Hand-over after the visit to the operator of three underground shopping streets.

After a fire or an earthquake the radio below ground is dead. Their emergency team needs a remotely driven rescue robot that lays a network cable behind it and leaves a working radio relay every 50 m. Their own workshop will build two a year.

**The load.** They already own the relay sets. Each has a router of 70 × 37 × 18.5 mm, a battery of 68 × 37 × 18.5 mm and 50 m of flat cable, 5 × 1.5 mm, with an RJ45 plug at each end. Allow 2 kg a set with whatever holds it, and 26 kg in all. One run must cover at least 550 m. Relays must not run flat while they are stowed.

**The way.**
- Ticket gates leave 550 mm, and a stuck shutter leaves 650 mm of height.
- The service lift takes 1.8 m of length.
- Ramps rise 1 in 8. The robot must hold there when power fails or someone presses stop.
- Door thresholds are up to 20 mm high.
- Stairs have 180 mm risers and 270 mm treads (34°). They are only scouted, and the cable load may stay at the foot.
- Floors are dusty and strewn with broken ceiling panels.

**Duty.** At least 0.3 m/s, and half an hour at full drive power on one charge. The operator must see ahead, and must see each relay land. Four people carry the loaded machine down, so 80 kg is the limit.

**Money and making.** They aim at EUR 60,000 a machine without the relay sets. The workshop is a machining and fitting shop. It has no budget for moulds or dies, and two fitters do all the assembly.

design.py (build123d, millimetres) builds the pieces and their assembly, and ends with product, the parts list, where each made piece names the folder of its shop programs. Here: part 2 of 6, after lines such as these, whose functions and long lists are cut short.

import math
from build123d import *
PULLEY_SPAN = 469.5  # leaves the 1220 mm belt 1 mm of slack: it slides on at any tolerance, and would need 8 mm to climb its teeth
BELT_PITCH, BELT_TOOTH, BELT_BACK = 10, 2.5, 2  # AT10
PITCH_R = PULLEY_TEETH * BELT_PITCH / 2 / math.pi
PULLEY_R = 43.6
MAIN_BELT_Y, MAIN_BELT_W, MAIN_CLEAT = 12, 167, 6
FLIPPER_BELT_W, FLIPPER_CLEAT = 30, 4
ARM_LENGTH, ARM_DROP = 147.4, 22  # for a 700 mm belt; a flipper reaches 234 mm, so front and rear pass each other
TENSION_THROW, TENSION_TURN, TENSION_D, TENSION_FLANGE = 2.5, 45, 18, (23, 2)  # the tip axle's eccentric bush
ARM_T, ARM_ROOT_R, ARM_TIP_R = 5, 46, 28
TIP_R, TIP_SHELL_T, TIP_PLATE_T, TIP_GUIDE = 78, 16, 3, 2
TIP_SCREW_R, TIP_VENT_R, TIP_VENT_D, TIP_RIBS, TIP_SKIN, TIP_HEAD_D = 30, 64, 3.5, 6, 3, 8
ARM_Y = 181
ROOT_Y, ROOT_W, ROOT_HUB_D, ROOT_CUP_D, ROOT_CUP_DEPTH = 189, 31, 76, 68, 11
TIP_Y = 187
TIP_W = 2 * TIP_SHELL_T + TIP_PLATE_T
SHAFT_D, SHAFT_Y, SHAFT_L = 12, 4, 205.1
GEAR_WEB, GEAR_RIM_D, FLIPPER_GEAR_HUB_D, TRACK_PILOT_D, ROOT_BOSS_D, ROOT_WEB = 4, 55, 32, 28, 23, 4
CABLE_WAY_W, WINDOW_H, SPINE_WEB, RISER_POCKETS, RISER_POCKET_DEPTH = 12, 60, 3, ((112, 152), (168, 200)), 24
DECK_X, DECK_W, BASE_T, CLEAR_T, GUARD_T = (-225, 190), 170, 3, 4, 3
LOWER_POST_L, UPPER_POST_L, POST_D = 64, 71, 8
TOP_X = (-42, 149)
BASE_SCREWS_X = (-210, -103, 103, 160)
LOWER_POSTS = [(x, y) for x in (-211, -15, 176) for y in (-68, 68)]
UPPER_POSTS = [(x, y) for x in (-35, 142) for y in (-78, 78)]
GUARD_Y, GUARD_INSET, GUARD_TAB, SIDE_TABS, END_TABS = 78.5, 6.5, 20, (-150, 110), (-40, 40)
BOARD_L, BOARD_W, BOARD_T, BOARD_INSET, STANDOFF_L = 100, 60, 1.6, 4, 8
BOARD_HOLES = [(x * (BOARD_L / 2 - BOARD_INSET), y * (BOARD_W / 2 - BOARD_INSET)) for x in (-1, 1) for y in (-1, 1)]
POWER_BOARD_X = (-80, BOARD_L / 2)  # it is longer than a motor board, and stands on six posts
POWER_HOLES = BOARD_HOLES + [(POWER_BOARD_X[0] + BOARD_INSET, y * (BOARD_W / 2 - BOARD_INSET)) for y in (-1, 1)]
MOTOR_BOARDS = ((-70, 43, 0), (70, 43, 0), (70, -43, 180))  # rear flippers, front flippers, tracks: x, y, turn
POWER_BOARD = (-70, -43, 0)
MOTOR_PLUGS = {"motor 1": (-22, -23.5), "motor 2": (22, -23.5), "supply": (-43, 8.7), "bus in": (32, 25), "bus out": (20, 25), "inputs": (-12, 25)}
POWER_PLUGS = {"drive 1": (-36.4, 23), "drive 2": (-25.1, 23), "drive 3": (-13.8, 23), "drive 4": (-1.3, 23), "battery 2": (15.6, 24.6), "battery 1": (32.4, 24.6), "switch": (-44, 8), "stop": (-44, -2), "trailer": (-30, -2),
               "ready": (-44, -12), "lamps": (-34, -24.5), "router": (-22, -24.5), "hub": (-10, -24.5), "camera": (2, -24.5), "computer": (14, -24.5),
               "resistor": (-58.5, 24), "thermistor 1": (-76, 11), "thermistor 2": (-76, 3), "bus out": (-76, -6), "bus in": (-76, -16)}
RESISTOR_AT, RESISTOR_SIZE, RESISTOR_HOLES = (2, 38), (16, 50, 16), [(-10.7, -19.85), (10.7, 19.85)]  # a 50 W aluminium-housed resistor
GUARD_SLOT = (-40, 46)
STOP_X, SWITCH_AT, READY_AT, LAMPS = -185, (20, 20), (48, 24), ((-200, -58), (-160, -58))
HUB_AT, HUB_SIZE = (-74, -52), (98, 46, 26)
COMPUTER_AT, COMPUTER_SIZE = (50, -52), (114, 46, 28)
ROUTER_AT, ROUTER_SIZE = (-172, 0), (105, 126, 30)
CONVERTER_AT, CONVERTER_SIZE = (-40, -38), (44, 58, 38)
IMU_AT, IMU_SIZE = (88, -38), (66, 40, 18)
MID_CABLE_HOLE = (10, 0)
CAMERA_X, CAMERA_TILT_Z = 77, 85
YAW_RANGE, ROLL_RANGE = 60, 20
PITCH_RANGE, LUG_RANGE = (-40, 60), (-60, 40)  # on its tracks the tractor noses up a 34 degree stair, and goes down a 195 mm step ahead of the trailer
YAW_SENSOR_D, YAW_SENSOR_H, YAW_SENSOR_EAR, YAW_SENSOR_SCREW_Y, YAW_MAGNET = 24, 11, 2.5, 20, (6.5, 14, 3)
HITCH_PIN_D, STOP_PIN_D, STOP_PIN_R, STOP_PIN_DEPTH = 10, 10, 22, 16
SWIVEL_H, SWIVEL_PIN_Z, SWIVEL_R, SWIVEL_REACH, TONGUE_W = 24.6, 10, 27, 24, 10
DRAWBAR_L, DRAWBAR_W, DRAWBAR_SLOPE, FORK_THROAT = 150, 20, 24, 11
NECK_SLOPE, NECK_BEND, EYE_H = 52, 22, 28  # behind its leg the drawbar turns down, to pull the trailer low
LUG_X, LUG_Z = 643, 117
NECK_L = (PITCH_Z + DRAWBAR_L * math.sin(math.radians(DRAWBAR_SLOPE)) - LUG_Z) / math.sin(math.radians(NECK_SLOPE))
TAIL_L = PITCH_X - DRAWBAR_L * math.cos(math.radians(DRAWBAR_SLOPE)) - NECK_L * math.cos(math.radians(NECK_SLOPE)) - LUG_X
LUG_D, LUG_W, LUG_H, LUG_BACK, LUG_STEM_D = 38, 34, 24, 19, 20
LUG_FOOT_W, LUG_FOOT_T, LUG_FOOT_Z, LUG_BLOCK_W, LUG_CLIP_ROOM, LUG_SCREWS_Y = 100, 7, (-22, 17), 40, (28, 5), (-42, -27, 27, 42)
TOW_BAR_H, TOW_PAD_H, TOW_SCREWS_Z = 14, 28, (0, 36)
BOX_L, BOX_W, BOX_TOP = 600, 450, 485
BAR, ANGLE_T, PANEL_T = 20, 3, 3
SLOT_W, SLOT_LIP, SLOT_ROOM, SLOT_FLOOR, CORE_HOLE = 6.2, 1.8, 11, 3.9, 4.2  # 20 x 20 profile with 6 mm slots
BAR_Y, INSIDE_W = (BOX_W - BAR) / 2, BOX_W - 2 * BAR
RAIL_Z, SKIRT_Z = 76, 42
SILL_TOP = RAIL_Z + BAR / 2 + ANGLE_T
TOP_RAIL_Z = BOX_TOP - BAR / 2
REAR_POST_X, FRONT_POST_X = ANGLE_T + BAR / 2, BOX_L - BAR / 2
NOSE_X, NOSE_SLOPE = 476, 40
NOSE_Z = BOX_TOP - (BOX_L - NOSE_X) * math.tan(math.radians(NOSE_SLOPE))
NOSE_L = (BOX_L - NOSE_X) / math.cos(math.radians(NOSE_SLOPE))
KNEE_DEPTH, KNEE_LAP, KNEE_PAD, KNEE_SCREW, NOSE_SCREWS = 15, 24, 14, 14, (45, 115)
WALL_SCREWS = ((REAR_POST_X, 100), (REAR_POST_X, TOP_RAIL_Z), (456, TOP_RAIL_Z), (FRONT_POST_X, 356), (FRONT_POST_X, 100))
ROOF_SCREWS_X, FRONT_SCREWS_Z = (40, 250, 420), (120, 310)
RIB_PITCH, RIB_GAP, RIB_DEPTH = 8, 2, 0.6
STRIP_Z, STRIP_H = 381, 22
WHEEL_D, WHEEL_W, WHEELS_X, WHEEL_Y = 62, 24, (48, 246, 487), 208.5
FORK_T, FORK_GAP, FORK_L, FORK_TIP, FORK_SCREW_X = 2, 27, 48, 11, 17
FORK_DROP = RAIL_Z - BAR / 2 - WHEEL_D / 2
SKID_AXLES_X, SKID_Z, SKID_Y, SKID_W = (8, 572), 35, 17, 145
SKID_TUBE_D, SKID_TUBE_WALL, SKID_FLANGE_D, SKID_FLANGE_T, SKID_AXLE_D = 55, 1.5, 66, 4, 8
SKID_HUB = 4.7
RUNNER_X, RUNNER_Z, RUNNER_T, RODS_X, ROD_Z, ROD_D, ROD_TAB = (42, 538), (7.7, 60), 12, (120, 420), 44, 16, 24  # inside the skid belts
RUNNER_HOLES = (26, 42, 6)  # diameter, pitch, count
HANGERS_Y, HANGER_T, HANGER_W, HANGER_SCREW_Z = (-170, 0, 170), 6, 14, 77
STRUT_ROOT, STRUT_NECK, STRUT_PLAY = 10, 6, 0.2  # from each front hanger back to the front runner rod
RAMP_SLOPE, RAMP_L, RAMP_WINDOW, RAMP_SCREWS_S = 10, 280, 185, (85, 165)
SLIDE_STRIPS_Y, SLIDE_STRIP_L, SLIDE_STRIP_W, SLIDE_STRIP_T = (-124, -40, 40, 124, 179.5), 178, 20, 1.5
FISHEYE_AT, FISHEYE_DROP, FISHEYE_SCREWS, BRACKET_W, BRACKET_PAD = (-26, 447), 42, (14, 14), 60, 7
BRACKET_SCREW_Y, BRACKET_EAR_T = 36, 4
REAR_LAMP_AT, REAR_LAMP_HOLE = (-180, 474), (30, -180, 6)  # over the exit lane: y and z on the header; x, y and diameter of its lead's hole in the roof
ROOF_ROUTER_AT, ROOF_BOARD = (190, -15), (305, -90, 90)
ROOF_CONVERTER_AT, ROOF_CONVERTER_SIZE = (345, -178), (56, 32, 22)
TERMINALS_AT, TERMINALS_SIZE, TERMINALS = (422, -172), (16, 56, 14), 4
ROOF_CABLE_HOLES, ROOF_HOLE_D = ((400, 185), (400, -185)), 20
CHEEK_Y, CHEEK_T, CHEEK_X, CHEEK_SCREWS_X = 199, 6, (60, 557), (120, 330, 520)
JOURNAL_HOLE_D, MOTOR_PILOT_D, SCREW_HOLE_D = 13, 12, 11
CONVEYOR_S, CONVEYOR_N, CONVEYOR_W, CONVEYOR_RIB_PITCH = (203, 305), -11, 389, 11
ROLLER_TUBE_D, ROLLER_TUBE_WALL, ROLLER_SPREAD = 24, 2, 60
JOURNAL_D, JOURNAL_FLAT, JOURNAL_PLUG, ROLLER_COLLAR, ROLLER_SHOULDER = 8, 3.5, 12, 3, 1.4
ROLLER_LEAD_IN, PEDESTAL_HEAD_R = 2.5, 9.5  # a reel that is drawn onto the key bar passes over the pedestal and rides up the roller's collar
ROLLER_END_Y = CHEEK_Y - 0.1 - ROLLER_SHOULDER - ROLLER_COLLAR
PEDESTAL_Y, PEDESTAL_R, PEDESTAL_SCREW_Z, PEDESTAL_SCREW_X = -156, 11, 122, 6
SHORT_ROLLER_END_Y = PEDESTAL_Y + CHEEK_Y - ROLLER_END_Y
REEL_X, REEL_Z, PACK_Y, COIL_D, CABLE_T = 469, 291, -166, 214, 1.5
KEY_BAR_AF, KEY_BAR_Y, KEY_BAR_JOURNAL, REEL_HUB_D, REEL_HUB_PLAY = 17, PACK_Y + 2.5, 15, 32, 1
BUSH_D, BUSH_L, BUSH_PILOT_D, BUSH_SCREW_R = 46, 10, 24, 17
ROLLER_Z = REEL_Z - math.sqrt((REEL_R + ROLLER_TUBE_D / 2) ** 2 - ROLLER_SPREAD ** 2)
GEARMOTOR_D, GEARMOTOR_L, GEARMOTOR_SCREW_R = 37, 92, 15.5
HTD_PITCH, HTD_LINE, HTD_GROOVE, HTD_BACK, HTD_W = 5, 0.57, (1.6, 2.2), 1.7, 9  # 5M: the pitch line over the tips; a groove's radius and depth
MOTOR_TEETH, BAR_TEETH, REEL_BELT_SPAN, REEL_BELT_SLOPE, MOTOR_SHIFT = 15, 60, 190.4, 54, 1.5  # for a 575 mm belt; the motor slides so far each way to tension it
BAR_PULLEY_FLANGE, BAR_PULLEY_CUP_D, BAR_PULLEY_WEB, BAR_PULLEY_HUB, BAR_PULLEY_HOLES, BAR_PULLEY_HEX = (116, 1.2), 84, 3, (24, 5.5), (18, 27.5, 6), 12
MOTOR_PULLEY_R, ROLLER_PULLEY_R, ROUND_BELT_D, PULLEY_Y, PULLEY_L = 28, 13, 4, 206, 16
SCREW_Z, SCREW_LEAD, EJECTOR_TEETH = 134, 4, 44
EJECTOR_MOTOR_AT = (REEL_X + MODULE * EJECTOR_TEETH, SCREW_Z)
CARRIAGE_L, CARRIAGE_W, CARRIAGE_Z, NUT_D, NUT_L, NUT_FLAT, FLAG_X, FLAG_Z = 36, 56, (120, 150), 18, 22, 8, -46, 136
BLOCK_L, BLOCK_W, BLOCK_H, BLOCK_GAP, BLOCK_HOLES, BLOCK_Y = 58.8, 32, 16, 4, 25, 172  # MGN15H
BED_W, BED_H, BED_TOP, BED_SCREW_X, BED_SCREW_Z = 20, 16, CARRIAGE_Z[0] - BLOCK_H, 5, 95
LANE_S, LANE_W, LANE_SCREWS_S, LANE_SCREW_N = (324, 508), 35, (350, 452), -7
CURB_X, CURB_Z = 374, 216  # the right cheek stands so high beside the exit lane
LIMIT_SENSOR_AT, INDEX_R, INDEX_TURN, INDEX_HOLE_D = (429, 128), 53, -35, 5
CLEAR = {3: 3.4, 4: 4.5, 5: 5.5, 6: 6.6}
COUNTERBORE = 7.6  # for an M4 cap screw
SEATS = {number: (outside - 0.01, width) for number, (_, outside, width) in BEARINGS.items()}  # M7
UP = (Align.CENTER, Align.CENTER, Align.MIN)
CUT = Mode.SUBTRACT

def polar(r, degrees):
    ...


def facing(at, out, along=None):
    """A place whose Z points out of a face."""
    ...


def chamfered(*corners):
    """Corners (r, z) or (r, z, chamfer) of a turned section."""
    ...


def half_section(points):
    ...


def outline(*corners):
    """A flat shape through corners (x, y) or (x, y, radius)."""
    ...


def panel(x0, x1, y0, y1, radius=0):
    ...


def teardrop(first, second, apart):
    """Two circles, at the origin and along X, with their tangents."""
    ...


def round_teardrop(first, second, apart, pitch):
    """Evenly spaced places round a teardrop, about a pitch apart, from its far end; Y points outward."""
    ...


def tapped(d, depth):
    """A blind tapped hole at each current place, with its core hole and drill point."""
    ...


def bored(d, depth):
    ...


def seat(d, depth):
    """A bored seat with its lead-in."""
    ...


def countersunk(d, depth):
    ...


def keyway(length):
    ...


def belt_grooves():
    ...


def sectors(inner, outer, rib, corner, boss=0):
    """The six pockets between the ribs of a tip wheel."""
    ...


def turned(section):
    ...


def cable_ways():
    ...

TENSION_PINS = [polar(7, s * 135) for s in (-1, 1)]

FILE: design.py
TENSION_BUSH = chamfered((0, 0), (TENSION_FLANGE[0] / 2, 0), (TENSION_FLANGE[0] / 2, TENSION_FLANGE[1]), (TENSION_D / 2 - 0.03, TENSION_FLANGE[1]), (TENSION_D / 2 - 0.03, ARM_T - 0.3, 0.3), (0, ARM_T - 0.3))


def make_tension_bush():
    """A pin spanner turns it to move the tip axle 4 mm in, for fitting the belt, or out; the axle's screw then clamps the arm against its flange"""
    with BuildPart() as bush:
        revolve(half_section(TENSION_BUSH), axis=Axis.Z)
        with Locations(facing((TENSION_THROW, 0, 0), (0, 0, -1))):
            countersunk(6, ARM_T)
        with Locations(*TENSION_PINS):
            Cylinder(1, ARM_T, align=UP, mode=CUT)
    return bush.part


ROOT_BOSS = ROOT_Y - ARM_Y - 6
ROOT_HUB = chamfered((SHAFT_D / 2, -ROOT_BOSS, 0.4), (9, -ROOT_BOSS, 1.2), (9, 0), (ROOT_HUB_D / 2 + 0.045, 0, 0.5), (ROOT_HUB_D / 2 + 0.045, ROOT_W, 0.5), (ROOT_CUP_D / 2, ROOT_W, 1),
                     (ROOT_CUP_D / 2, ROOT_W - ROOT_CUP_DEPTH), (SHAFT_D / 2, ROOT_W - ROOT_CUP_DEPTH))


def make_root_hub():
    with BuildPart() as hub:
        revolve(half_section(ROOT_HUB), axis=Axis.Z)
        with BuildSketch():
            Circle(ROOT_CUP_D / 2)
            Circle(ROOT_BOSS_D / 2, mode=CUT)
        extrude(amount=ROOT_W - ROOT_CUP_DEPTH - ROOT_WEB, mode=CUT)
        with Locations((0, 0, -ROOT_BOSS)):
            keyway(ROOT_W)
    return hub.part


ROOT_RIM = chamfered((ROOT_HUB_D / 2, 0, 0.4), (PULLEY_R, 0, 0.4), (PULLEY_R, ROOT_W, 0.4), (ROOT_HUB_D / 2, ROOT_W, 0.4))


def make_root_rim():
    """The toothed ring, shrunk onto the root hub."""
    with BuildPart() as rim:
        revolve(half_section(ROOT_RIM), axis=Axis.Z)
        extrude(belt_grooves(), ROOT_W, mode=CUT)
    return rim.part


TIP_RECESS, TIP_SPIGOT_D = 4, 25
TIP_AXLE_SHOULDER = TIP_Y + TIP_RECESS - ARM_Y - ARM_T
TIP_STACK = TIP_W - 2 * TIP_RECESS  # two inner rings and their spacer, which the cap clamps
TIP_AXLE_L = TIP_AXLE_SHOULDER + TIP_STACK - 0.3
TIP_AXLE = chamfered((2.5, 0), (13, 0), (13, TIP_AXLE_SHOULDER - 0.5, 0.3), (7.75, TIP_AXLE_SHOULDER - 0.5), (7.75, TIP_AXLE_SHOULDER), (5.99, TIP_AXLE_SHOULDER), (5.99, TIP_AXLE_L, 0.5), (2.5, TIP_AXLE_L))


def make_tip_axle():
    with BuildPart() as axle:
        revolve(half_section(TIP_AXLE), axis=Axis.Z)
        with Locations(Plane.XY.reverse(), (0, 0, TIP_AXLE_L)):
            bored(6, 13)
    return axle.part


AXLE_CAP = chamfered((CLEAR[6] / 2, 0), (7.75, 0), (7.75, 0.5), (13, 0.5), (13, 2, 0.4), (CLEAR[6] / 2, 2))


def make_axle_cap():
    return turned(AXLE_CAP)


TIP_SHELL = chamfered((14, 0, 0.6), (TIP_R, 0, 2), (TIP_R, TIP_SHELL_T, 0.4), (TIP_SPIGOT_D / 2 - 0.03, TIP_SHELL_T), (TIP_SPIGOT_D / 2 - 0.03, TIP_SHELL_T + 1.4, 0.3), (10.5, TIP_SHELL_T + 1.4),
                      (10.5, TIP_RECESS + 6), (11.96, TIP_RECESS + 6), (11.96, TIP_RECESS, 0.4), (14, TIP_RECESS))


def make_tip_shell():
    """Half of a tip wheel; Z = 0 is its outer face."""
    with BuildPart() as shell:
        revolve(half_section(TIP_SHELL), axis=Axis.Z)
        extrude(Plane.XY.offset(TIP_SKIN) * sectors(17, TIP_R - 4, 4, 3.1, 6), TIP_SHELL_T, mode=CUT)
        with Locations(Plane.XY.reverse()):
            with PolarLocations(TIP_SCREW_R, TIP_RIBS):
                CounterBoreHole(CLEAR[3] / 2, TIP_HEAD_D / 2, 3, TIP_SHELL_T)
            with PolarLocations(TIP_VENT_R, 2 * TIP_RIBS, 90 / TIP_RIBS):
                bored(TIP_VENT_D, TIP_SKIN)
    return shell.part


def make_tip_plate():
    """Stands between the two shells; its rim guides the flipper belt."""
    with BuildPart() as plate:
        with BuildSketch():
            Circle(TIP_R + TIP_GUIDE)
            Circle(TIP_SPIGOT_D / 2, mode=CUT)
            add(sectors(38, TIP_R - 7, 8, 5), mode=CUT)
            with PolarLocations(TIP_SCREW_R, TIP_RIBS):
                Circle(1.5, mode=CUT)
        extrude(amount=TIP_PLATE_T)
    return plate.part


def track_belt(second, apart, width, cleat, groove=0):
    """An endless AT10 belt with a cleat on every second tooth, round the pulley at the origin and a wheel along X."""
    line = PITCH_R - PULLEY_R
    places = round_teardrop(PITCH_R, second + line, apart, BELT_PITCH)
    top = BELT_BACK - line + cleat
    with BuildPart() as belt:
        with BuildSketch():
            add(teardrop(PULLEY_R + BELT_BACK, second + BELT_BACK, apart))
            add(teardrop(PULLEY_R, second, apart), mode=CUT)
            with Locations(*places):
                Polygon((-2, -line - BELT_TOOTH), (2, -line - BELT_TOOTH), (3.2, -line), (3.2, 0), (-3.2, 0), (-3.2, -line), align=None)
            with Locations(*places[::2]):
                Polygon((-3.6, 0), (3.6, 0), (1.8, top), (-1.8, top), align=None)
        extrude(amount=width / 2, both=True)
        if groove:
            extrude(teardrop(PULLEY_R - 0.2, second - 0.2, apart), groove / 2, both=True, mode=CUT)
    return belt.part


def make_main_belt():
    return track_belt(PULLEY_R, PULLEY_SPAN, MAIN_BELT_W, MAIN_CLEAT)


def make_flipper_belt():
    return track_belt(TIP_R + BELT_TOOTH, ARM_LENGTH, FLIPPER_BELT_W, FLIPPER_CLEAT, TIP_PLATE_T + 1)


# ================================================================ tractor: deck
def unit_screws(at, size):
    """The two screws of a boxed unit, on its shorter middle line; those of a narrow one lie on the longer."""
    along_x = (size[0] < size[1]) == (min(size[:2]) > 30)
    reach = size[not along_x] / 2 - 10
    return [(at[0] + s * reach * along_x, at[1] + s * reach * (not along_x)) for s in (-1, 1)]


def board_place(board, z=0):
    return Pos(board[0], board[1], z) * Rot(0, 0, board[2])


DECK_STANDOFFS = [tuple((board_place(b) * Pos(*h)).position)[:2] for b in (*MOTOR_BOARDS, POWER_BOARD) for h in (POWER_HOLES if b == POWER_BOARD else BOARD_HOLES)]
RESISTOR_SCREWS = [(RESISTOR_AT[0] + x, RESISTOR_AT[1] + y) for x, y in RESISTOR_HOLES]
END_GUARDS_X = (DECK_X[0] + GUARD_INSET, DECK_X[1] - GUARD_INSET)


def deck_plan():
    """What base and middle plate share: the posts' holes and the slots for the guards' tabs."""
    with BuildSketch() as plan:
        add(panel(*DECK_X, -DECK_W / 2, DECK_W / 2, 5))
        with Locations(*LOWER_POSTS):
            Circle(CLEAR[4] / 2, mode=CUT)
        with Locations(*[(x, y) for x in SIDE_TABS for y in (-GUARD_Y, GUARD_Y)]):
            Rectangle(GUARD_TAB + 0.3, GUARD_T + 0.3, mode=CUT)
        with Locations(*[(x, y) for x in END_GUARDS_X for y in END_TABS]):
            Rectangle(GUARD_T + 0.3, GUARD_TAB + 0.3, mode=CUT)
    return plan.sketch


def make_deck_base():
    with BuildPart() as base:
        with BuildSketch():
            add(deck_plan())
            for a, b in cable_ways()[:3]:
                add(panel(a, b, -CABLE_WAY_W / 2 - 1, CABLE_WAY_W / 2 + 1, 5), mode=CUT)
            with Locations(*[(x, 0) for x in BASE_SCREWS_X]):
                Circle(CLEAR[4] / 2, mode=CUT)
            with Locations(*DECK_STANDOFFS, *RESISTOR_SCREWS):
                Circle(1.5, mode=CUT)
            with Locations(*LAMPS):
                Circle(4, mode=CUT)
        extrude(amount=BASE_T)
    return base.part


UNDER_UNITS = unit_screws(HUB_AT, HUB_SIZE) + unit_screws(COMPUTER_AT, COMPUTER_SIZE)
OVER_UNITS = unit_screws(ROUTER_AT, ROUTER_SIZE) + unit_screws(CONVERTER_AT, CONVERTER_SIZE) + unit_screws(IMU_AT, IMU_SIZE)


def make_middle_deck():
    with BuildPart() as deck:
        with BuildSketch():
            add(deck_plan())
            with Locations(MID_CABLE_HOLE):
                SlotOverall(60, 24, rotation=90, mode=CUT)
        extrude(amount=CLEAR_T)
        with Locations(*[facing((*p, 0), (0, 0, -1)) for p in UPPER_POSTS]):
            countersunk(4, CLEAR_T)
        with Locations(*[(*p, CLEAR_T) for p in UNDER_UNITS], *[facing((*p, 0), (0, 0, -1)) for p in OVER_UNITS]):
            countersunk(3, CLEAR_T)
    return deck.part


def make_camera_deck():
    with BuildPart() as deck:
        with BuildSketch():
            add(panel(*TOP_X, -DECK_W / 2, DECK_W / 2, 5))
            with Locations(*UPPER_POSTS):
                Circle(CLEAR[4] / 2, mode=CUT)
            with Locations((CAMERA_X, 0)):
                Circle(3.4, mode=CUT)
            with Locations((CAMERA_X - 14, 0)):  # the tripod socket's locating pin
                Circle(2.5, mode=CUT)
            with Locations((TOP_X[0] + 17, 0)):
                SlotOverall(60, 18, rotation=90, mode=CUT)
        extrude(amount=CLEAR_T)
    return deck.part


def guard_plan(start, end, tabs):
    with BuildSketch() as plan:
        add(panel(start, end, 0, LOWER_POST_L - 0.2))
        with Locations(*[(x, LOWER_POST_L / 2) for x in tabs]):
            Rectangle(GUARD_TAB, LOWER_POST_L + 2 * BASE_T - 0.4)
    return plan.sketch


SIDE_GUARD_X = (END_GUARDS_X[0] - GUARD_T / 2, END_GUARDS_X[1] + GUARD_T / 2)
END_GUARD_Y = GUARD_Y - GUARD_T / 2 - 0.3


def make_left_guard():
    with BuildPart() as guard:
        extrude(guard_plan(*SIDE_GUARD_X, SIDE_TABS), GUARD_T)
    return guard.part


def make_right_guard():
    with BuildPart() as guard:
        extrude(guard_plan(*SIDE_GUARD_X, SIDE_TABS), GUARD_T)
        with Locations((STOP_X, LOWER_POST_L / 2, GUARD_T)):
            bored(16.3, GUARD_T)
    return guard.part


def make_end_guard():
    """The round holes take the main switch and the ready lamp at the rear; at the front one takes the headlamp, and the other is a vent. The slot passes the hitch leads."""
    with BuildPart() as guard:
        with BuildSketch():
            add(guard_plan(-END_GUARD_Y, END_GUARD_Y, END_TABS))
            with Locations(SWITCH_AT, READY_AT):
                Circle(6.15, mode=CUT)
            with Locations(GUARD_SLOT):
                SlotOverall(36, 16, mode=CUT)
        extrude(amount=GUARD_T)
    return guard.part


def deck_post(length):
    with BuildPart() as post:
        Cylinder(POST_D / 2, length, align=UP)
        with Locations(Plane.XY.reverse(), (0, 0, length)):
            tapped(4, 10)
    return post.part


def make_lower_post():
    return deck_post(LOWER_POST_L)


def make_upper_post():
    return deck_post(UPPER_POST_L)


def bare_board(ends, holes, mega_fit):
    with BuildPart() as board:
        with BuildSketch():
            add(panel(*ends, -BOARD_W / 2, BOARD_W / 2))
            with Locations(*holes):
                Circle(1.6, mode=CUT)
            with Locations(mega_fit * Pos(3.5, -5.6)):  # that plug's peg
                Circle(0.9, mode=CUT)
        extrude(amount=BOARD_T)
    return board.part


def make_motor_board():
    """Drives two brushless motors and their brakes, on the CAN bus; a jumper sets each one's current limit."""
    return bare_board((-BOARD_L / 2, BOARD_L / 2), BOARD_HOLES, Pos(*MOTOR_PLUGS["supply"]))


def make_power_board():
    """Fuses, the drives' contactor with its precharge, the brake chopper, the 12 V converter, and the monitor of both packs."""
    return bare_board(POWER_BOARD_X, POWER_HOLES, Location(POWER_PLUGS["drive 4"], 90))


# ================================================================ hitch
def tongue(toward, swing, below, above, root):
    """A tongue round a pin at the origin, rooted at X = root. The fork's throat, which lies in direction `toward`, meets one of its two end faces at each end of the swing."""
    def flank(angle, y):
        """Where such a face runs out to the edge; a face that lies nearly level steps up to it behind the fork."""
        a, b = polar(1, angle)
        x, step = (FORK_THROAT - b * y) / a, DRAWBAR_W / 2 + 1.5
        level = (FORK_THROAT - a * step) / b
        return [(x, y)] if x < step else [(step + abs(y - level), y), (step, level, 4.2)]

    top, bottom = toward - swing[1], toward - swing[0]
    nose = [polar(FORK_THROAT - (0 < k < 4), top + (bottom - top) * k / 4) for k in range(5)]
    return outline((root, above), *flank(top, above), *nose, *flank(bottom, -below)[::-1], (root, -below))


YAW_SENSOR_SCREWS = [(0, s * YAW_SENSOR_SCREW_Y) for s in (-1, 1)]


def make_hitch_swivel():
    """Turns on the yaw post at the origin; its ears carry the yaw sensor, and meet the stop pin at each end of the yaw."""
    ear, half = YAW_RANGE + math.degrees(math.asin(STOP_PIN_D / 2 / STOP_PIN_R)), TONGUE_W / 2 - 0.1
    side = tongue(180 - DRAWBAR_SLOPE, PITCH_RANGE, SWIVEL_PIN_Z, SWIVEL_H - SWIVEL_PIN_Z, 60)
    with BuildPart() as swivel:
        with BuildSketch() as plan:
            Circle(9)
            for s in (-1, 1):
                add(outline((0, 0), (*polar(SWIVEL_R, s * ear), 1.5), (*polar(SWIVEL_R, s * (ear + 28)), 1.5), (-8, s * half)))
            add(panel(-SWIVEL_REACH - 20, 0, -half, half))
            fillet([plan.vertices().sort_by_distance(p)[0] for s in (-1, 1) for p in (polar(9, s * ear), (-8, s * half))], 3.1)
        extrude(amount=SWIVEL_H)
        extrude(Plane.XZ * Pos(-SWIVEL_REACH, SWIVEL_PIN_Z) * side, 30, both=True, mode=Mode.INTERSECT)
        with Locations((0, 0, SWIVEL_H)):
            seat(HITCH_PIN_D, SWIVEL_H)
        with Locations(*[(*p, SWIVEL_H) for p in YAW_SENSOR_SCREWS]):
            tapped(3, 7)
        with Locations(facing((-SWIVEL_REACH, TONGUE_W / 2, SWIVEL_PIN_Z), (0, 1, 0))):
            bored(HITCH_PIN_D, TONGUE_W)
    return swivel.part


def drawbar_line():
    """The swivel's pin, the top of the leg, the foot of the neck and the lug's pin."""
    points = [(0, 0)]
    for length, angle in ((DRAWBAR_L, 0), (NECK_L, DRAWBAR_SLOPE + NECK_SLOPE), (TAIL_L, DRAWBAR_SLOPE)):
        points.append(tuple(a - b for a, b in zip(points[-1], polar(length, angle))))
    return points


def make_drawbar():
    """A swan neck. Its pins lie along Y; the fork is at the origin, and the leg runs from there along -X."""
    line, half = drawbar_line(), DRAWBAR_W / 2
    with BuildPart() as bar:
        with BuildSketch(Plane.XZ):
            with BuildLine():
                FilletPolyline(*line, radius=NECK_BEND)
            trace(line_width=DRAWBAR_W)
            Circle(half)
            with Locations(Location(line[-1], DRAWBAR_SLOPE)):
                add(tongue(180, LUG_RANGE, EYE_H / 2, EYE_H / 2, 4))
                add(outline((4, -EYE_H / 2), (19, -half), (19, half), (4, EYE_H / 2)))
        extrude(amount=half, both=True)
        with Locations(*[facing((x, -half, z), (0, -1, 0)) for x, z in (line[0], line[-1])]):
            seat(HITCH_PIN_D, DRAWBAR_W)
        with BuildSketch():
            add(panel(-FORK_THROAT, DRAWBAR_W, -TONGUE_W / 2, TONGUE_W / 2))
        extrude(amount=DRAWBAR_W, both=True, mode=CUT)
    return bar.part


LUG_FOOT_L = LUG_X - BOX_L - LUG_BACK
LUG_GROOVE = (BOX_L - LUG_X + LUG_CLIP_ROOM[1] - 1.45, BOX_L - LUG_X + LUG_CLIP_ROOM[1] - 0.15, 19)  # from, to, diameter: DIN 471 for 20 mm
LUG_STEM_R, LUG_END = LUG_STEM_D / 2 - 0.04, BOX_L - LUG_X + 0.6
DRAWBAR_LUG = chamfered((0, LUG_END), (LUG_STEM_R, LUG_END, 0.6), (LUG_STEM_R, LUG_GROOVE[0]), (LUG_GROOVE[2] / 2, LUG_GROOVE[0]), (LUG_GROOVE[2] / 2, LUG_GROOVE[1]), (LUG_STEM_R, LUG_GROOVE[1]),
                        (LUG_STEM_R, 0.05 - LUG_BACK), (LUG_D / 2, 0.05 - LUG_BACK, 0.5), (LUG_D / 2, LUG_H / 2, 2), (0, LUG_H / 2))
LUG_LEDGE = polar(LUG_H / 2, ROLL_RANGE)[0] + polar(math.sqrt(LUG_D ** 2 - LUG_H ** 2) / 2, ROLL_RANGE)[1]


def make_drawbar_lug():
    """A fork whose stem turns in the foot, so that trailer and tractor roll apart. Its pin is the origin, Z points ahead and X up"""
    with BuildPart() as lug:
        revolve(half_section(DRAWBAR_LUG), axis=Axis.Z)
        Box(LUG_H, LUG_W, 2 * (LUG_X - BOX_L), mode=Mode.INTERSECT)
        with Locations((0, 0, -FORK_THROAT)):
            Box(LUG_D, DRAWBAR_W + 0.2, LUG_D, align=UP, mode=CUT)
        with Locations(facing((0, LUG_W / 2, 0), (0, 1, 0))):
            bored(HITCH_PIN_D, LUG_W)
    return lug.part


def make_lug_foot():
    """Lies on the tow bar at Z = 0, with X up. The corners of the lug meet its ledge at each end of the roll"""
    with BuildPart() as foot:
        extrude(panel(*LUG_FOOT_Z, -LUG_FOOT_W / 2, LUG_FOOT_W / 2, 3), LUG_FOOT_T)
        extrude(panel(*LUG_FOOT_Z, -LUG_BLOCK_W / 2, LUG_BLOCK_W / 2), LUG_FOOT_L)
        extrude(panel(LUG_FOOT_Z[0], -LUG_LEDGE, -LUG_BLOCK_W / 2, LUG_BLOCK_W / 2), LUG_FOOT_L + 6)
        with Locations((0, 0, LUG_FOOT_L)):
            seat(LUG_STEM_D, LUG_FOOT_L)
        with Locations(Plane.XY.reverse()):
            bored(*LUG_CLIP_ROOM)
        with Locations(*[(0, y, LUG_FOOT_T) for y in LUG_SCREWS_Y]):
            bored(CLEAR[4], LUG_FOOT_T)
    return foot.part


def pin_groove(grip):
    return grip + 0.2, grip + 1.25  # DIN 6799 8


def pin_section(grip):
    near, far = pin_groove(grip)
    return chamfered((0, -3), (8, -3, 0.6), (8, 0), (4.975, 0), (4.975, near), (4, near), (4, far), (4.975, far), (4.975, grip + 4, 0.8), (0, grip + 4))


def make_hitch_pin():
    return turned(pin_section(DRAWBAR_W))


def make_lug_pin():
    return turned(pin_section(LUG_W))


# ================================================================ trailer: frame
SLOT_SIDE = [(SLOT_FLOOR, 2.8), (SLOT_FLOOR + 2.7, SLOT_ROOM / 2), (BAR / 2 - SLOT_LIP, SLOT_ROOM / 2), (BAR / 2 - SLOT_LIP, SLOT_W / 2), (BAR / 2, SLOT_W / 2)]
BAR_FACE = [(BAR / 2, -BAR / 2)] + [(x, -y) for x, y in SLOT_SIDE[::-1]] + SLOT_SIDE
BAR_PROFILE = [(x * c - y * s, x * s + y * c) for c, s in ((1, 0), (0, 1), (-1, 0), (0, -1)) for x, y in BAR_FACE]
TOP_RAIL_X = REAR_POST_X + BAR / 2
KNEE_SCREW_X, KNEE_SCREW_Z = NOSE_X - BAR / 2, NOSE_Z - KNEE_SCREW


def slotted_bar(length, tapped_ends=(), along_x=(), along_y=()):
    """Runs up Z. Its cross holes pass an M5 screw, or the key that tightens one in the slot behind."""
    with BuildPart() as bar:
        with BuildSketch():
            Polygon(*BAR_PROFILE, align=None)
            Circle(CORE_HOLE / 2, mode=CUT)
        extrude(amount=length)
        for end in tapped_ends:
            with Locations(facing((0, 0, length * end), (0, 0, 2 * end - 1))):
                bored(5, 16)
        for way, heights in (((1, 0, 0), along_x), ((0, 1, 0), along_y)):
            for z in heights:
                with Locations(facing((0, 0, z), way)):
                    Cylinder(CLEAR[5] / 2, BAR, mode=CUT)
    return bar.part


def make_bottom_rail():
    return slotted_bar(BOX_L - 2 * ANGLE_T, along_x=(REAR_POST_X - ANGLE_T, FRONT_POST_X - ANGLE_T))


def make_top_rail():
    return slotted_bar(NOSE_X - TOP_RAIL_X, (0,), (KNEE_SCREW_X - TOP_RAIL_X,))


def make_rear_post():
    return slotted_bar(BOX_TOP - ANGLE_T - SILL_TOP, (0,), (TOP_RAIL_Z - SILL_TOP,))


def make_front_post():
    return slotted_bar(NOSE_Z - SILL_TOP, (0,), (KNEE_SCREW_Z - SILL_TOP,), [LUG_Z + z - SILL_TOP for z in TOW_SCREWS_Z])


def make_cross_bar():
    """Lies on both top rails at the roof's front edge, under the screws of the knees."""
    return slotted_bar(BOX_W, along_y=(BAR / 2, BOX_W - BAR / 2))


TOW_BAR_SCREWS = [facing((s * INSIDE_W / 2, z, BAR / 2), (s, 0, 0)) for s in (-1, 1) for z in TOW_SCREWS_Z]


def make_tow_bar():
    """Solid, and held by two screws at each end: it bears the 40 N m of a tractor that hangs on the lug's stop. X runs across the trailer, Y up from the lug, Z ahead"""
    end, half, pad, top = INSIDE_W / 2, TOW_BAR_H / 2, LUG_FOOT_W / 2, TOW_SCREWS_Z[1] + TOW_BAR_H / 2
    side = [(pad, -TOW_PAD_H / 2, 4), (pad + 12, -half, 8), (end, -half), (end, top), (end - TOW_BAR_H, top, 4), (end - TOW_BAR_H, half, 8), (pad + 12, half, 8), (pad, TOW_PAD_H / 2, 4)]
    with BuildPart() as bar:
        extrude(outline(*side, *[(-x, *rest) for x, *rest in side[::-1]]), BAR)
        with Locations(*TOW_BAR_SCREWS):
            tapped(5, 16)
        with Locations(*[(y, 0, BAR) for y in LUG_SCREWS_Y]):
            tapped(4, 12)
    return bar.part


def angle_bar(length, width=BAR, top_holes=(), side_holes=()):
    """Runs along Y about its middle; one leg lies along +X under Z = 0, the other hangs down at X = 0. Holes: (across, y, diameter)."""
    with BuildPart() as angle:
        with BuildSketch(Plane.XZ):
            Polygon((0, 0), (0, -BAR), (ANGLE_T, -BAR), (ANGLE_T, -ANGLE_T), (width, -ANGLE_T), (width, 0), align=None)
        extrude(amount=length / 2, both=True)
        for x, y, d in top_holes:
            with Locations((x, y, 0)):
                bored(d, ANGLE_T)
        for z, y, d in side_holes:
            with Locations(facing((0, y, z), (-1, 0, 0))):
                bored(d, ANGLE_T)
    return angle.part


def sill(post_x):
    return angle_bar(BOX_W, BAR, [(post_x, y, CLEAR[5]) for y in (-BAR_Y, BAR_Y)], [(HANGER_SCREW_Z - SILL_TOP, y, CLEAR[3]) for y in HANGERS_Y])


def make_rear_sill():
    return sill(REAR_POST_X)


def make_front_sill():
    return sill(BOX_L - FRONT_POST_X)


def make_header():
    return angle_bar(BOX_W, BAR, (), [(-BAR / 2, s * y, d) for y, d in ((BAR_Y, CLEAR[5]), (BRACKET_SCREW_Y, CLEAR[3])) for s in (-1, 1)] + [(REAR_LAMP_AT[1] - BOX_TOP, REAR_LAMP_AT[0], 8)])


def on_nose(s, n=0):
    """(x, z) of a place down the nose's slope and out from it."""
    (a, b), (c, d) = polar(s, -NOSE_SLOPE), polar(n, 90 - NOSE_SLOPE)
    return NOSE_X + a + c, BOX_TOP + b + d


def make_knee():
    """Joins top rail and front post under the nose. Lies in XY as the trailer is seen from its right side."""
    rail, post, slope = BOX_TOP - BAR, BOX_L - BAR, math.tan(math.radians(NOSE_SLOPE))
    x, z = on_nose(0, -KNEE_DEPTH)
    with BuildPart() as knee:
        extrude(outline((NOSE_X, BOX_TOP), (NOSE_X, rail), (NOSE_X - KNEE_LAP, rail), (NOSE_X - KNEE_LAP, rail - KNEE_PAD), (x + (z - rail + KNEE_PAD) / slope, rail - KNEE_PAD, 6),
                        (post - KNEE_PAD, z - (post - KNEE_PAD - x) * slope, 6), (post - KNEE_PAD, NOSE_Z - KNEE_LAP), (post, NOSE_Z - KNEE_LAP), (post, NOSE_Z), (BOX_L, NOSE_Z)), BAR)
        with Locations(facing((KNEE_SCREW_X, rail, BAR / 2), (0, 1, 0)), facing((post, KNEE_SCREW_Z, BAR / 2), (1, 0, 0))):
            bored(5, KNEE_PAD)
        with Locations(*[facing((*on_nose(s), BAR / 2), (*polar(1, 90 - NOSE_SLOPE), 0)) for s in NOSE_SCREWS]):
            tapped(4, 8)
        with Locations(facing((*GUIDE_SCREWS[1], 0), (0, 0, -1))):
            tapped(4, 10)
    return knee.part


# ================================================================ trailer: walls and floor
def rib_places(start, end):
    count = int((end - start - 2 * RIB_PITCH) // RIB_PITCH) + 1
    return [(start + end) / 2 + (k - (count - 1) / 2) * RIB_PITCH for k in range(count)]


def ribbed_panel(plan, holes, both_faces=False):
    """Blue sheet whose ribs run along Y. Holes: (x, y, diameter)."""
    box = plan.bounding_box()
    with BuildPart() as sheet:
        extrude(plan, PANEL_T)
        with Locations(*[(x, box.center().Y, z) for x in rib_places(box.min.X, box.max.X) for z in (0, PANEL_T)[not both_faces:]]):
            Box(RIB_GAP, box.size.Y + 2, 2 * RIB_DEPTH, mode=CUT)
        for d in {d for _, _, d in holes}:
            with Locations(*[(x, y, PANEL_T) for x, y, size in holes if size == d]):
                bored(d, PANEL_T)
    return sheet.part


OUTSIDE_Y = BOX_W / 2 + PANEL_T

ROOF_STANDOFFS = [tuple((board_place(ROOF_BOARD) * Pos(*h)).position)[:2] for h in BOARD_HOLES]
ROOF_UNITS = unit_screws(ROOF_ROUTER_AT, ROUTER_SIZE) + unit_screws(ROOF_CONVERTER_AT, ROOF_CONVERTER_SIZE) + unit_screws(TERMINALS_AT, TERMINALS_SIZE)
HEAD_ROOM = 10.5


def make_side_wall():
    return ribbed_panel(outline((0, SKIRT_Z), (BOX_L, SKIRT_Z), (BOX_L, NOSE_Z), (NOSE_X, BOX_TOP), (0, BOX_TOP)), [(*p, CLEAR[4]) for p in WALL_SCREWS], True)


def make_roof():
    holes = [(x, s * BAR_Y, CLEAR[4]) for s in (-1, 1) for x in ROOF_SCREWS_X]
    return ribbed_panel(panel(0, NOSE_X - BAR - 0.5, -OUTSIDE_Y, OUTSIDE_Y), holes + [(*p, CLEAR[3]) for p in ROOF_STANDOFFS + ROOF_UNITS] + [(*p, ROOF_HOLE_D) for p in ROOF_CABLE_HOLES] + [REAR_LAMP_HOLE])


def make_nose_panel():
    """X runs across the trailer, Y up the slope to 0."""
    return ribbed_panel(panel(-OUTSIDE_Y, OUTSIDE_Y, -NOSE_L, 0), [(y, -s, CLEAR[4]) for y in (-BAR_Y, BAR_Y) for s in NOSE_SCREWS])


def make_front_panel():
    """X runs across the trailer, Y is the height above the floor."""
    with BuildSketch() as plan:
        add(panel(-OUTSIDE_Y, OUTSIDE_Y, RAIL_Z - BAR / 2, NOSE_Z))
        add(panel(-LUG_FOOT_W / 2 - 2, LUG_FOOT_W / 2 + 2, LUG_Z + LUG_FOOT_Z[0] - 2, LUG_Z + LUG_FOOT_Z[1] + 2, 3.5), mode=CUT)
    holes = [(y, z, d) for y in (-BAR_Y, BAR_Y) for z, d in (*[(z, CLEAR[4]) for z in FRONT_SCREWS_Z], (KNEE_SCREW_Z, HEAD_ROOM))]
    return ribbed_panel(plan.sketch, holes + [(y, HANGER_SCREW_Z, HEAD_ROOM) for y in HANGERS_Y])


def make_cross_strip():
    with BuildPart() as strip:
        with BuildSketch():
            Rectangle(BOX_W - 2, STRIP_H)
            with GridLocations(2 * BAR_Y, 0, 2, 1):
                Circle(CLEAR[4] / 2, mode=CUT)
        extrude(amount=PANEL_T)
    return strip.part


RAMP = Pos(0, 0, SILL_TOP) * Rot(0, -RAMP_SLOPE, 0)
RAMP_SCREW_Y = CHEEK_Y + CHEEK_T / 2


def on_ramp(s, n=0):
    """(x, z) of a place up the ramp and above its underside."""
    place = (RAMP * Pos(s, 0, n)).position
    return place.X, place.Z


def make_ramp():
    """X runs up the slope; the conveyor lies in the notch at its upper end."""
    half = [(0, INSIDE_W / 2 - 0.5), (25, INSIDE_W / 2 - 0.5), (25, BOX_W / 2 - 1), (RAMP_L, BOX_W / 2 - 1), (RAMP_L, CHEEK_Y), (RAMP_WINDOW, CHEEK_Y)]
    with BuildPart() as ramp:
        extrude(outline(*half, *[(s, -y) for s, y in half[::-1]]), PANEL_T)
        with Locations(*[(s, y, PANEL_T) for s in RAMP_SCREWS_S for y in (-RAMP_SCREW_Y, RAMP_SCREW_Y)]):
            countersunk(3, PANEL_T)
    return ramp.part


def make_slide_strip():
    with BuildPart() as strip:
        extrude(panel(0, SLIDE_STRIP_L, -SLIDE_STRIP_W / 2, SLIDE_STRIP_W / 2, 1), SLIDE_STRIP_T)
    return strip.part


FISHEYE = facing((FISHEYE_AT[0], 0, FISHEYE_AT[1]), (polar(-1, FISHEYE_DROP)[0], 0, polar(-1, FISHEYE_DROP)[1]), (0, 1, 0))
FISHEYE_HOLES = [(s * FISHEYE_SCREWS[1], FISHEYE_SCREWS[0]) for s in (-1, 1)]


def make_camera_bracket():
    """A wedge behind the header, drawn where it sits on the trailer."""
    def corner(down, back=0):
        place = (FISHEYE * Pos(0, down, -back)).position
        return place.X, place.Z

    with BuildPart() as bracket:
        extrude(Plane.XZ * outline((0, BOX_TOP - 1), (-32, BOX_TOP - 1, 4), corner(-34), (*corner(34), 2), (*corner(34, BRACKET_PAD), 2), (*corner(0, BRACKET_PAD), 3), (0, BOX_TOP - BAR + 1)), BRACKET_W / 2, both=True)
        with Locations(*[FISHEYE * Pos(*p) for p in FISHEYE_HOLES]):
            bored(CLEAR[3], BRACKET_PAD)
        with BuildSketch(Plane.YZ):
            with Locations((0, TOP_RAIL_Z)):
                RectangleRounded(2 * BRACKET_SCREW_Y + 14, BAR - 2, 4)
                with GridLocations(2 * BRACKET_SCREW_Y, 0, 2, 1):
                    Circle(CLEAR[3] / 2, mode=CUT)
        extrude(amount=-BRACKET_EAR_T)
    return bracket.part


# ================================================================ trailer: running gear
def fork_leg():
    """One leg of a wheel fork, about its axle, up to the bend."""
    top = FORK_DROP - 2 * FORK_T
    with BuildSketch() as leg:
        add(outline((-FORK_L / 2, top), (-FORK_L / 2, top - 4), (-FORK_TIP, -FORK_TIP, 5), (FORK_TIP, -FORK_TIP, 5), (FORK_L / 2, top - 4), (FORK_L / 2, top)))
        Circle(4.1, mode=CUT)
    return leg.sketch


FORK_SCREWS = [(x, BAR_Y - WHEEL_Y) for x in (-FORK_SCREW_X, FORK_SCREW_X)]


def make_wheel_fork():
    """Its back lies under Z = 0."""
    outer, leg = FORK_GAP / 2 + FORK_T, fork_leg()
    with BuildPart() as fork:
        with BuildSketch(Plane.YZ):
            RectangleRounded(2 * outer, 60, 2 * FORK_T, align=(Align.CENTER, Align.MAX))
            with Locations((0, -FORK_T)):
                RectangleRounded(FORK_GAP, 60, FORK_T, align=(Align.CENTER, Align.MAX), mode=CUT)
            Rectangle(60, 4 * FORK_T, mode=Mode.INTERSECT)
        extrude(amount=FORK_L / 2, both=True)
        for y in (outer, -FORK_GAP / 2):
            extrude(Plane.XZ.offset(-y) * Pos(0, -FORK_DROP) * leg, FORK_T)
        with Locations(*FORK_SCREWS):
            bored(CLEAR[4], FORK_T)
    return fork.part


HANGER_TOP = SILL_TOP - ANGLE_T - SKID_Z


def hanger(reach, *inner_edge):
    """Holds a skid axle, which is the origin; its back stands against the sill, at X = -reach."""
    top, r = HANGER_TOP, HANGER_W / 2
    with BuildPart() as plate:
        extrude(outline((-reach, top), (-reach, top - BAR + ANGLE_T), (-r, 12, 8), (-r, -r - 2, 3), (r, -r - 2, 3), *inner_edge, (HANGER_W - reach, top)), HANGER_T)
        with Locations((0, 0, HANGER_T)):
            bored(SKID_AXLE_D, HANGER_T)
        with Locations(facing((-reach, HANGER_SCREW_Z - SKID_Z, HANGER_T / 2), (-1, 0, 0))):
            tapped(3, 8)
        with Locations(facing((0, -r - 2, HANGER_T / 2), (0, -1, 0))):
            bored(3, r + 2)
    return plate.part


def make_rear_hanger():
    return hanger(SKID_AXLES_X[0] - ANGLE_T, (HANGER_W / 2, HANGER_TOP - BAR, 8))


def make_front_hanger():
    """Its strut ends in a cradle that goes onto the runner rod from below: the rod takes the thrust of a threshold, which would twist the sill"""
    r, low, seat = HANGER_W / 2, -STRUT_ROOT / 2, ROD_D / 2 + STRUT_PLAY
    x, y = SKID_AXLES_X[1] - RODS_X[1], ROD_Z - SKID_Z
    cradle = [(x + 1, low, 2), (x + 1, y - seat), (x - seat, y - seat, seat), (x - seat, y + 1), (x - seat - 3, y + 1, 2)]
    return hanger(BOX_L - ANGLE_T - SKID_AXLES_X[1], (r + 3, low, 3), *cradle, (x - seat - 14, low + STRUT_NECK, 8), (r, -low, 5), (r, BAR, 8))


def tube(d, wall, length):
    with BuildPart() as cut:
        with BuildSketch():
            Circle(d / 2)
            if wall:
                Circle(d / 2 - wall, mode=CUT)
        extrude(amount=length)
    return cut.part


SKID_AXLE_L = 2 * HANGERS_Y[-1] + HANGER_T + 4
SKID_TUBE_L = SKID_W - 2 * SKID_FLANGE_T
SKID_SPACER_L = SKID_Y - SKID_HUB - HANGER_T / 2 - 0.3
SKID_BORE_R, SKID_SEAT_R, SKID_SEAT_L = SKID_TUBE_D / 2 - SKID_TUBE_WALL, 26.3, 9
SKID_PLUG_R = SKID_SEAT_R + 0.045
SKID_AXLE = chamfered((0, 0), (SKID_AXLE_D / 2, 0, 0.6), (SKID_AXLE_D / 2, SKID_AXLE_L, 0.6), (0, SKID_AXLE_L))
SKID_TUBE = [(SKID_SEAT_R, 0), (SKID_TUBE_D / 2, 0), (SKID_TUBE_D / 2, SKID_TUBE_L), (SKID_SEAT_R, SKID_TUBE_L), (SKID_SEAT_R, SKID_TUBE_L - SKID_SEAT_L), (SKID_BORE_R, SKID_TUBE_L - SKID_SEAT_L),
             (SKID_BORE_R, SKID_SEAT_L), (SKID_SEAT_R, SKID_SEAT_L)]
SKID_END = chamfered((SKID_AXLE_D / 2 + 0.1, -8, 0.4), (SKID_PLUG_R, -8, 1), (SKID_PLUG_R, 0), (SKID_FLANGE_D / 2, 0, 0.5), (SKID_FLANGE_D / 2, SKID_FLANGE_T, 1), (7, SKID_FLANGE_T),
                     (7, SKID_FLANGE_T + SKID_HUB, 0.4), (SKID_AXLE_D / 2 + 0.1, SKID_FLANGE_T + SKID_HUB, 0.4))


def make_skid_axle():
    return turned(SKID_AXLE)


def make_skid_tube():
    return turned(SKID_TUBE)


def make_skid_flange():
    """Pressed into the tube, which ends at Z = 0; it turns on the axle and guides the belt."""
    return turned(SKID_END)


def plain_belt(first, second, apart, thickness):
    with BuildSketch() as band:
        add(teardrop(first + thickness, second + thickness, apart))
        add(teardrop(first, second, apart), mode=CUT)
    return band.sketch


def make_skid_runner():
    """Backs a skid belt's lower run, so that a sill or a stair's nose can't sink in between the wheels. Lies in XY as the trailer is seen from its right side"""
    (rear, front), (low, high) = RUNNER_X, RUNNER_Z
    with BuildPart() as runner:
        with BuildSketch():
            add(outline((rear, low + 2, 3), (rear + 20, low), (front - 20, low), (front, low + 2, 3), (front, low + 24, 6), (RODS_X[1] + 30, high, 6), (RODS_X[0] - 30, high, 6), (rear, low + 24, 6)))
            with Locations(*[(x, ROD_Z) for x in RODS_X]):
                Circle(ROD_D / 2 + 0.1, mode=CUT)
            with Locations((sum(RODS_X) / 2, (low + high) / 2)):
                with GridLocations(RUNNER_HOLES[1], 0, RUNNER_HOLES[2], 1):
                    Circle(RUNNER_HOLES[0] / 2, mode=CUT)
        extrude(amount=RUNNER_T)
        with Locations(*[facing((x, high, RUNNER_T / 2), (0, 1, 0)) for x in RODS_X]):
            bored(4, high - ROD_Z)
    return runner.part


def make_runner_rod():
    """Spans the cheeks inside both skid belts"""
    with BuildPart() as rod:
        Cylinder(ROD_D / 2, 2 * CHEEK_Y, align=UP)
        with Locations(Plane.XY.reverse(), (0, 0, 2 * CHEEK_Y)):
            tapped(5, 12)
    return rod.part


def make_skid_belt():
    r, apart = SKID_TUBE_D / 2, SKID_AXLES_X[1] - SKID_AXLES_X[0]
    with BuildPart() as belt:
        with BuildSketch():
            add(plain_belt(r, r, apart, 1.5))
            with Locations(*round_teardrop(r + 1, r + 1, apart, 14)):
                Polygon((-3.5, 0), (3.5, 0), (2, 3), (-2, 3), align=None)
        extrude(amount=SKID_TUBE_L / 2 - 0.5, both=True)
    return belt.part


# ================================================================ trailer: reel drive
CONVEYOR_AT = [on_ramp(s, CONVEYOR_N) for s in CONVEYOR_S]
SUPPORTS_AT = [(REEL_X + s * ROLLER_SPREAD, ROLLER_Z) for s in (-1, 1)]
SCREW_AT, RODS_AT = (REEL_X, SCREW_Z), [(x, ROD_Z) for x in RODS_X]
BED_SCREWS = [(REEL_X + s * BED_SCREW_X, BED_SCREW_Z) for s in (-1, 1)]
PEDESTAL_SCREWS = [(SUPPORTS_AT[0][0] + s * PEDESTAL_SCREW_X, PEDESTAL_SCREW_Z) for s in (-1, 1)]
LANE_SCREWS = [on_ramp(s, LANE_SCREW_N) for s in LANE_SCREWS_S]
MOTOR_SCREWS = [polar(GEARMOTOR_SCREW_R, a) for a in (90, 210, 330)]
BUSH_SCREWS = [polar(BUSH_SCREW_R, a) for a in (0, 120, 240)]
CHEEK_BOTTOM = RAIL_Z - BAR / 2
REEL_MOTOR_AT, INDEX_SENSOR_AT = ((REEL_X + x, REEL_Z + z) for x, z in (polar(-REEL_BELT_SPAN, REEL_BELT_SLOPE), polar(INDEX_R, INDEX_TURN)))
REEL_MOTOR_SCREWS = [Location(REEL_MOTOR_AT, REEL_BELT_SLOPE) * Pos(*polar(GEARMOTOR_SCREW_R, a)) for a in (0, 120, 240)]
MOTOR_SLOT = (6.2, 2)  # wide and deep, for a button head


def cheek(side, top, bearings, windows):
    """Lies in XY as the trailer is seen from its right side; Z = 0 is the inner face, and the outer one lies toward `side`."""
    with BuildPart() as plate:
        with BuildSketch():
            half, low = ROD_TAB / 2, ROD_Z - ROD_TAB / 2
            tabs = [corner for x in RODS_X for corner in ((x - half, CHEEK_BOTTOM, 5), (x - half, low, 8), (x + half, low, 8), (x + half, CHEEK_BOTTOM, 5))]
            add(outline((CHEEK_X[0], CHEEK_BOTTOM, 4), *tabs, (CHEEK_X[1], CHEEK_BOTTOM, 4), *top, (*on_ramp(LANE_S[0] + 2), 6), on_ramp(CHEEK_X[0] / polar(1, RAMP_SLOPE)[0])))
            rail_way = panel(REEL_X - BLOCK_W / 2 - 4, REEL_X + BLOCK_W / 2 + 4, BED_TOP - 3, CARRIAGE_Z[0] + 2, 4.5)
            for window in windows + [panel(132, 188, 76, 102, 6), panel(216, 290, 76, 112, 6), panel(340, 440, 76, 106, 6), rail_way]:
                add(window, mode=CUT)
            with Locations(*[(x, RAIL_Z) for x in CHEEK_SCREWS_X], *BED_SCREWS):
                Circle(CLEAR[4] / 2, mode=CUT)
            with Locations(*bearings):
                Circle(JOURNAL_HOLE_D / 2, mode=CUT)
            with Locations(LIMIT_SENSOR_AT):
                Circle(4, mode=CUT)
        extrude(amount=CHEEK_T * side)
        with Locations(*[facing((*p, 0), (0, 0, -side)) for p in bearings]):
            seat(*SEATS[688])
        with Locations(*[facing((*p, CHEEK_T * side), (0, 0, side)) for p in RODS_AT]):
            countersunk(5, CHEEK_T)
        with Locations(*[facing((*on_ramp(s), side * CHEEK_T / 2), (*polar(1, 90 + RAMP_SLOPE), 0)) for s in RAMP_SCREWS_S]):
            tapped(3, 7)
    return plate.part


def motor_slots(width):
    with BuildSketch() as slots:
        with Locations(*REEL_MOTOR_SCREWS):
            SlotCenterToCenter(2 * MOTOR_SHIFT, width)
    return slots.sketch


def make_left_cheek():
    """Its mast carries the key bar's bush, and the reel motor is clamped in slots."""
    top, peak = ROLLER_Z + 15, REEL_Z + BUSH_D / 2 + 3
    mast = [(CHEEK_X[1], top, 10), (REEL_X + 24, peak, 14), (REEL_X - 24, peak, 14), (394, top, 10), (346, 158, 10)]
    with BuildPart() as plate:
        add(cheek(-1, mast, CONVEYOR_AT + SUPPORTS_AT + [SCREW_AT], [panel(514, 546, 96, 156, 6), panel(432, 506, 156, 250, 10)]))
        with Locations((REEL_X, REEL_Z)):
            bored(BUSH_PILOT_D, CHEEK_T)
            with Locations(*BUSH_SCREWS):
                bored(4, CHEEK_T)
        with Locations(INDEX_SENSOR_AT):
            bored(8, CHEEK_T)
        with BuildSketch():
            add(motor_slots(CLEAR[3]))
            with Locations(REEL_MOTOR_AT):
                SlotCenterToCenter(2 * MOTOR_SHIFT, MOTOR_PILOT_D + 0.1, rotation=REEL_BELT_SLOPE)
        extrude(amount=-CHEEK_T, mode=CUT)
        extrude(Plane.XY.offset(-CHEEK_T) * motor_slots(MOTOR_SLOT[0]), MOTOR_SLOT[1], mode=CUT)
    return plate.part


def make_right_cheek():
    with BuildPart() as plate:
        add(cheek(1, [(CHEEK_X[1], CURB_Z, 4), (CURB_X, CURB_Z, 4)], CONVEYOR_AT + SUPPORTS_AT[1:] + [SCREW_AT], [panel(396, 510, 180, 204, 6), panel(356, 392, 114, 140, 6)]))
        with Locations((*EJECTOR_MOTOR_AT, CHEEK_T)):
            bored(MOTOR_PILOT_D, CHEEK_T)
            with Locations(*MOTOR_SCREWS):
                countersunk(3, CHEEK_T)
        with Locations(*[(*p, CHEEK_T) for p in LANE_SCREWS]):
            bored(4, CHEEK_T)
        with Locations(*[(*p, CHEEK_T) for p in PEDESTAL_SCREWS]):
            bored(CLEAR[4], CHEEK_T)
    return plate.part


def make_pedestal():
    """Carries the short roller's end beside the exit lane. The bearing is the origin, and the foot reaches along Z to the cheek."""
    foot, drop = PEDESTAL_Y + CHEEK_Y, ROLLER_Z - PEDESTAL_SCREW_Z
    side = [(PEDESTAL_R, -drop - 8), (PEDESTAL_R, -PEDESTAL_R), (PEDESTAL_HEAD_R, 0)]
    with BuildPart() as pedestal:
        with BuildSketch():
            Circle(PEDESTAL_HEAD_R)
            add(outline(*side, *[(-x, y) for x, y in side[::-1]]))
        extrude(amount=CHEEK_T)
        extrude(panel(-PEDESTAL_R, PEDESTAL_R, -drop - 8, 8 - drop), foot)
        with Locations(Plane.XY.reverse()):
            seat(*SEATS[688])
            bored(JOURNAL_HOLE_D, CHEEK_T)
        with Locations(*[(s * PEDESTAL_SCREW_X, -drop, foot) for s in (-1, 1)]):
            tapped(4, 10)
    return pedestal.part


BAR_BUSH = chamfered((KEY_BAR_JOURNAL / 2 + 0.06, -CHEEK_T, 0.5), (BUSH_PILOT_D / 2 - 0.05, -CHEEK_T, 0.5), (BUSH_PILOT_D / 2 - 0.05, 0), (BUSH_D / 2, 0, 0.5), (BUSH_D / 2, BUSH_L, 0.5), (KEY_BAR_JOURNAL / 2 + 0.06, BUSH_L, 0.5))


def make_bar_bush():
    """Z = 0 lies on the outer face of the left cheek."""
    with BuildPart() as bush:
        revolve(half_section(BAR_BUSH), axis=Axis.Z)
        with Locations(*[(*p, BUSH_L) for p in BUSH_SCREWS]):
            CounterBoreHole(CLEAR[4] / 2, COUNTERBORE / 2, 4, BUSH_L)
    return bush.part


BAR_PULLEY_SEAT = CHEEK_Y + CHEEK_T + BUSH_L + 0.2 - PULLEY_Y  # the hub runs against the end of the bush
KEY_BAR_HEX, KEY_BAR_SHOULDER, KEY_BAR_R = CHEEK_Y - 0.1 - KEY_BAR_Y, PULLEY_Y + BAR_PULLEY_SEAT - KEY_BAR_Y, 0.6 * KEY_BAR_AF
KEY_BAR_L = KEY_BAR_SHOULDER + BAR_PULLEY_HUB[1] - 0.2
KEY_BAR = chamfered((0, 0), (KEY_BAR_R, 0, 3), (KEY_BAR_R, KEY_BAR_HEX, 0.6), (KEY_BAR_JOURNAL / 2, KEY_BAR_HEX), (KEY_BAR_JOURNAL / 2, KEY_BAR_L, 1.2), (0, KEY_BAR_L))


def make_key_bar():
    """Runs through the hubs of all reels, turns them and keeps them upright. It ends at the exit lane, at Z = 0; a smaller hexagon at its other end takes the pulley."""
    with BuildPart() as bar:
        with BuildSketch():
            RegularPolygon(KEY_BAR_AF / 2, 6, major_radius=False)
        extrude(amount=KEY_BAR_L)
        revolve(half_section(KEY_BAR), axis=Axis.Z, mode=Mode.INTERSECT)
        with BuildSketch(Plane.XY.offset(KEY_BAR_SHOULDER)):
            Circle(KEY_BAR_R)
            RegularPolygon((BAR_PULLEY_HEX - 0.06) / 2, 6, major_radius=False, mode=CUT)
        extrude(amount=BAR_PULLEY_HUB[1], mode=CUT)
        with Locations((0, 0, KEY_BAR_L)):
            tapped(4, 12)
    return bar.part


def make_roller_tube():
    return tube(ROLLER_TUBE_D, ROLLER_TUBE_WALL, 2 * ROLLER_END_Y)


def make_short_roller_tube():
    return tube(ROLLER_TUBE_D, ROLLER_TUBE_WALL, ROLLER_END_Y - SHORT_ROLLER_END_Y)


JOURNAL_L, DRIVE_JOURNAL_L = CHEEK_Y + 5 - ROLLER_END_Y, PULLEY_Y + PULLEY_L - ROLLER_END_Y
PLUG_R = ROLLER_TUBE_D / 2 - ROLLER_TUBE_WALL - 0.025


def journal_section(length):
    shoulder = ROLLER_COLLAR + ROLLER_SHOULDER
    return chamfered((0, -JOURNAL_PLUG), (PLUG_R, -JOURNAL_PLUG, 0.8), (PLUG_R, 0), (ROLLER_TUBE_D / 2, 0), (ROLLER_TUBE_D / 2, ROLLER_COLLAR, ROLLER_LEAD_IN), (5.25, ROLLER_COLLAR), (5.25, shoulder),
                     (JOURNAL_D / 2, shoulder), (JOURNAL_D / 2, length, 0.5), (0, length))


def make_journal():
    """Bonded into a roller's tube, which ends at Z = 0."""
    return turned(journal_section(JOURNAL_L))


def make_drive_journal():
    with BuildPart() as journal:
        revolve(half_section(journal_section(DRIVE_JOURNAL_L)), axis=Axis.Z)
        with Locations((JOURNAL_FLAT, 0, DRIVE_JOURNAL_L)):
            Box(2, JOURNAL_D, PULLEY_L, align=(Align.MIN, Align.CENTER, Align.MAX), mode=CUT)
    return journal.part


def htd_radius(teeth):
    """Over the tips."""
    return round(teeth * HTD_PITCH / 2 / math.pi - HTD_LINE, 2)
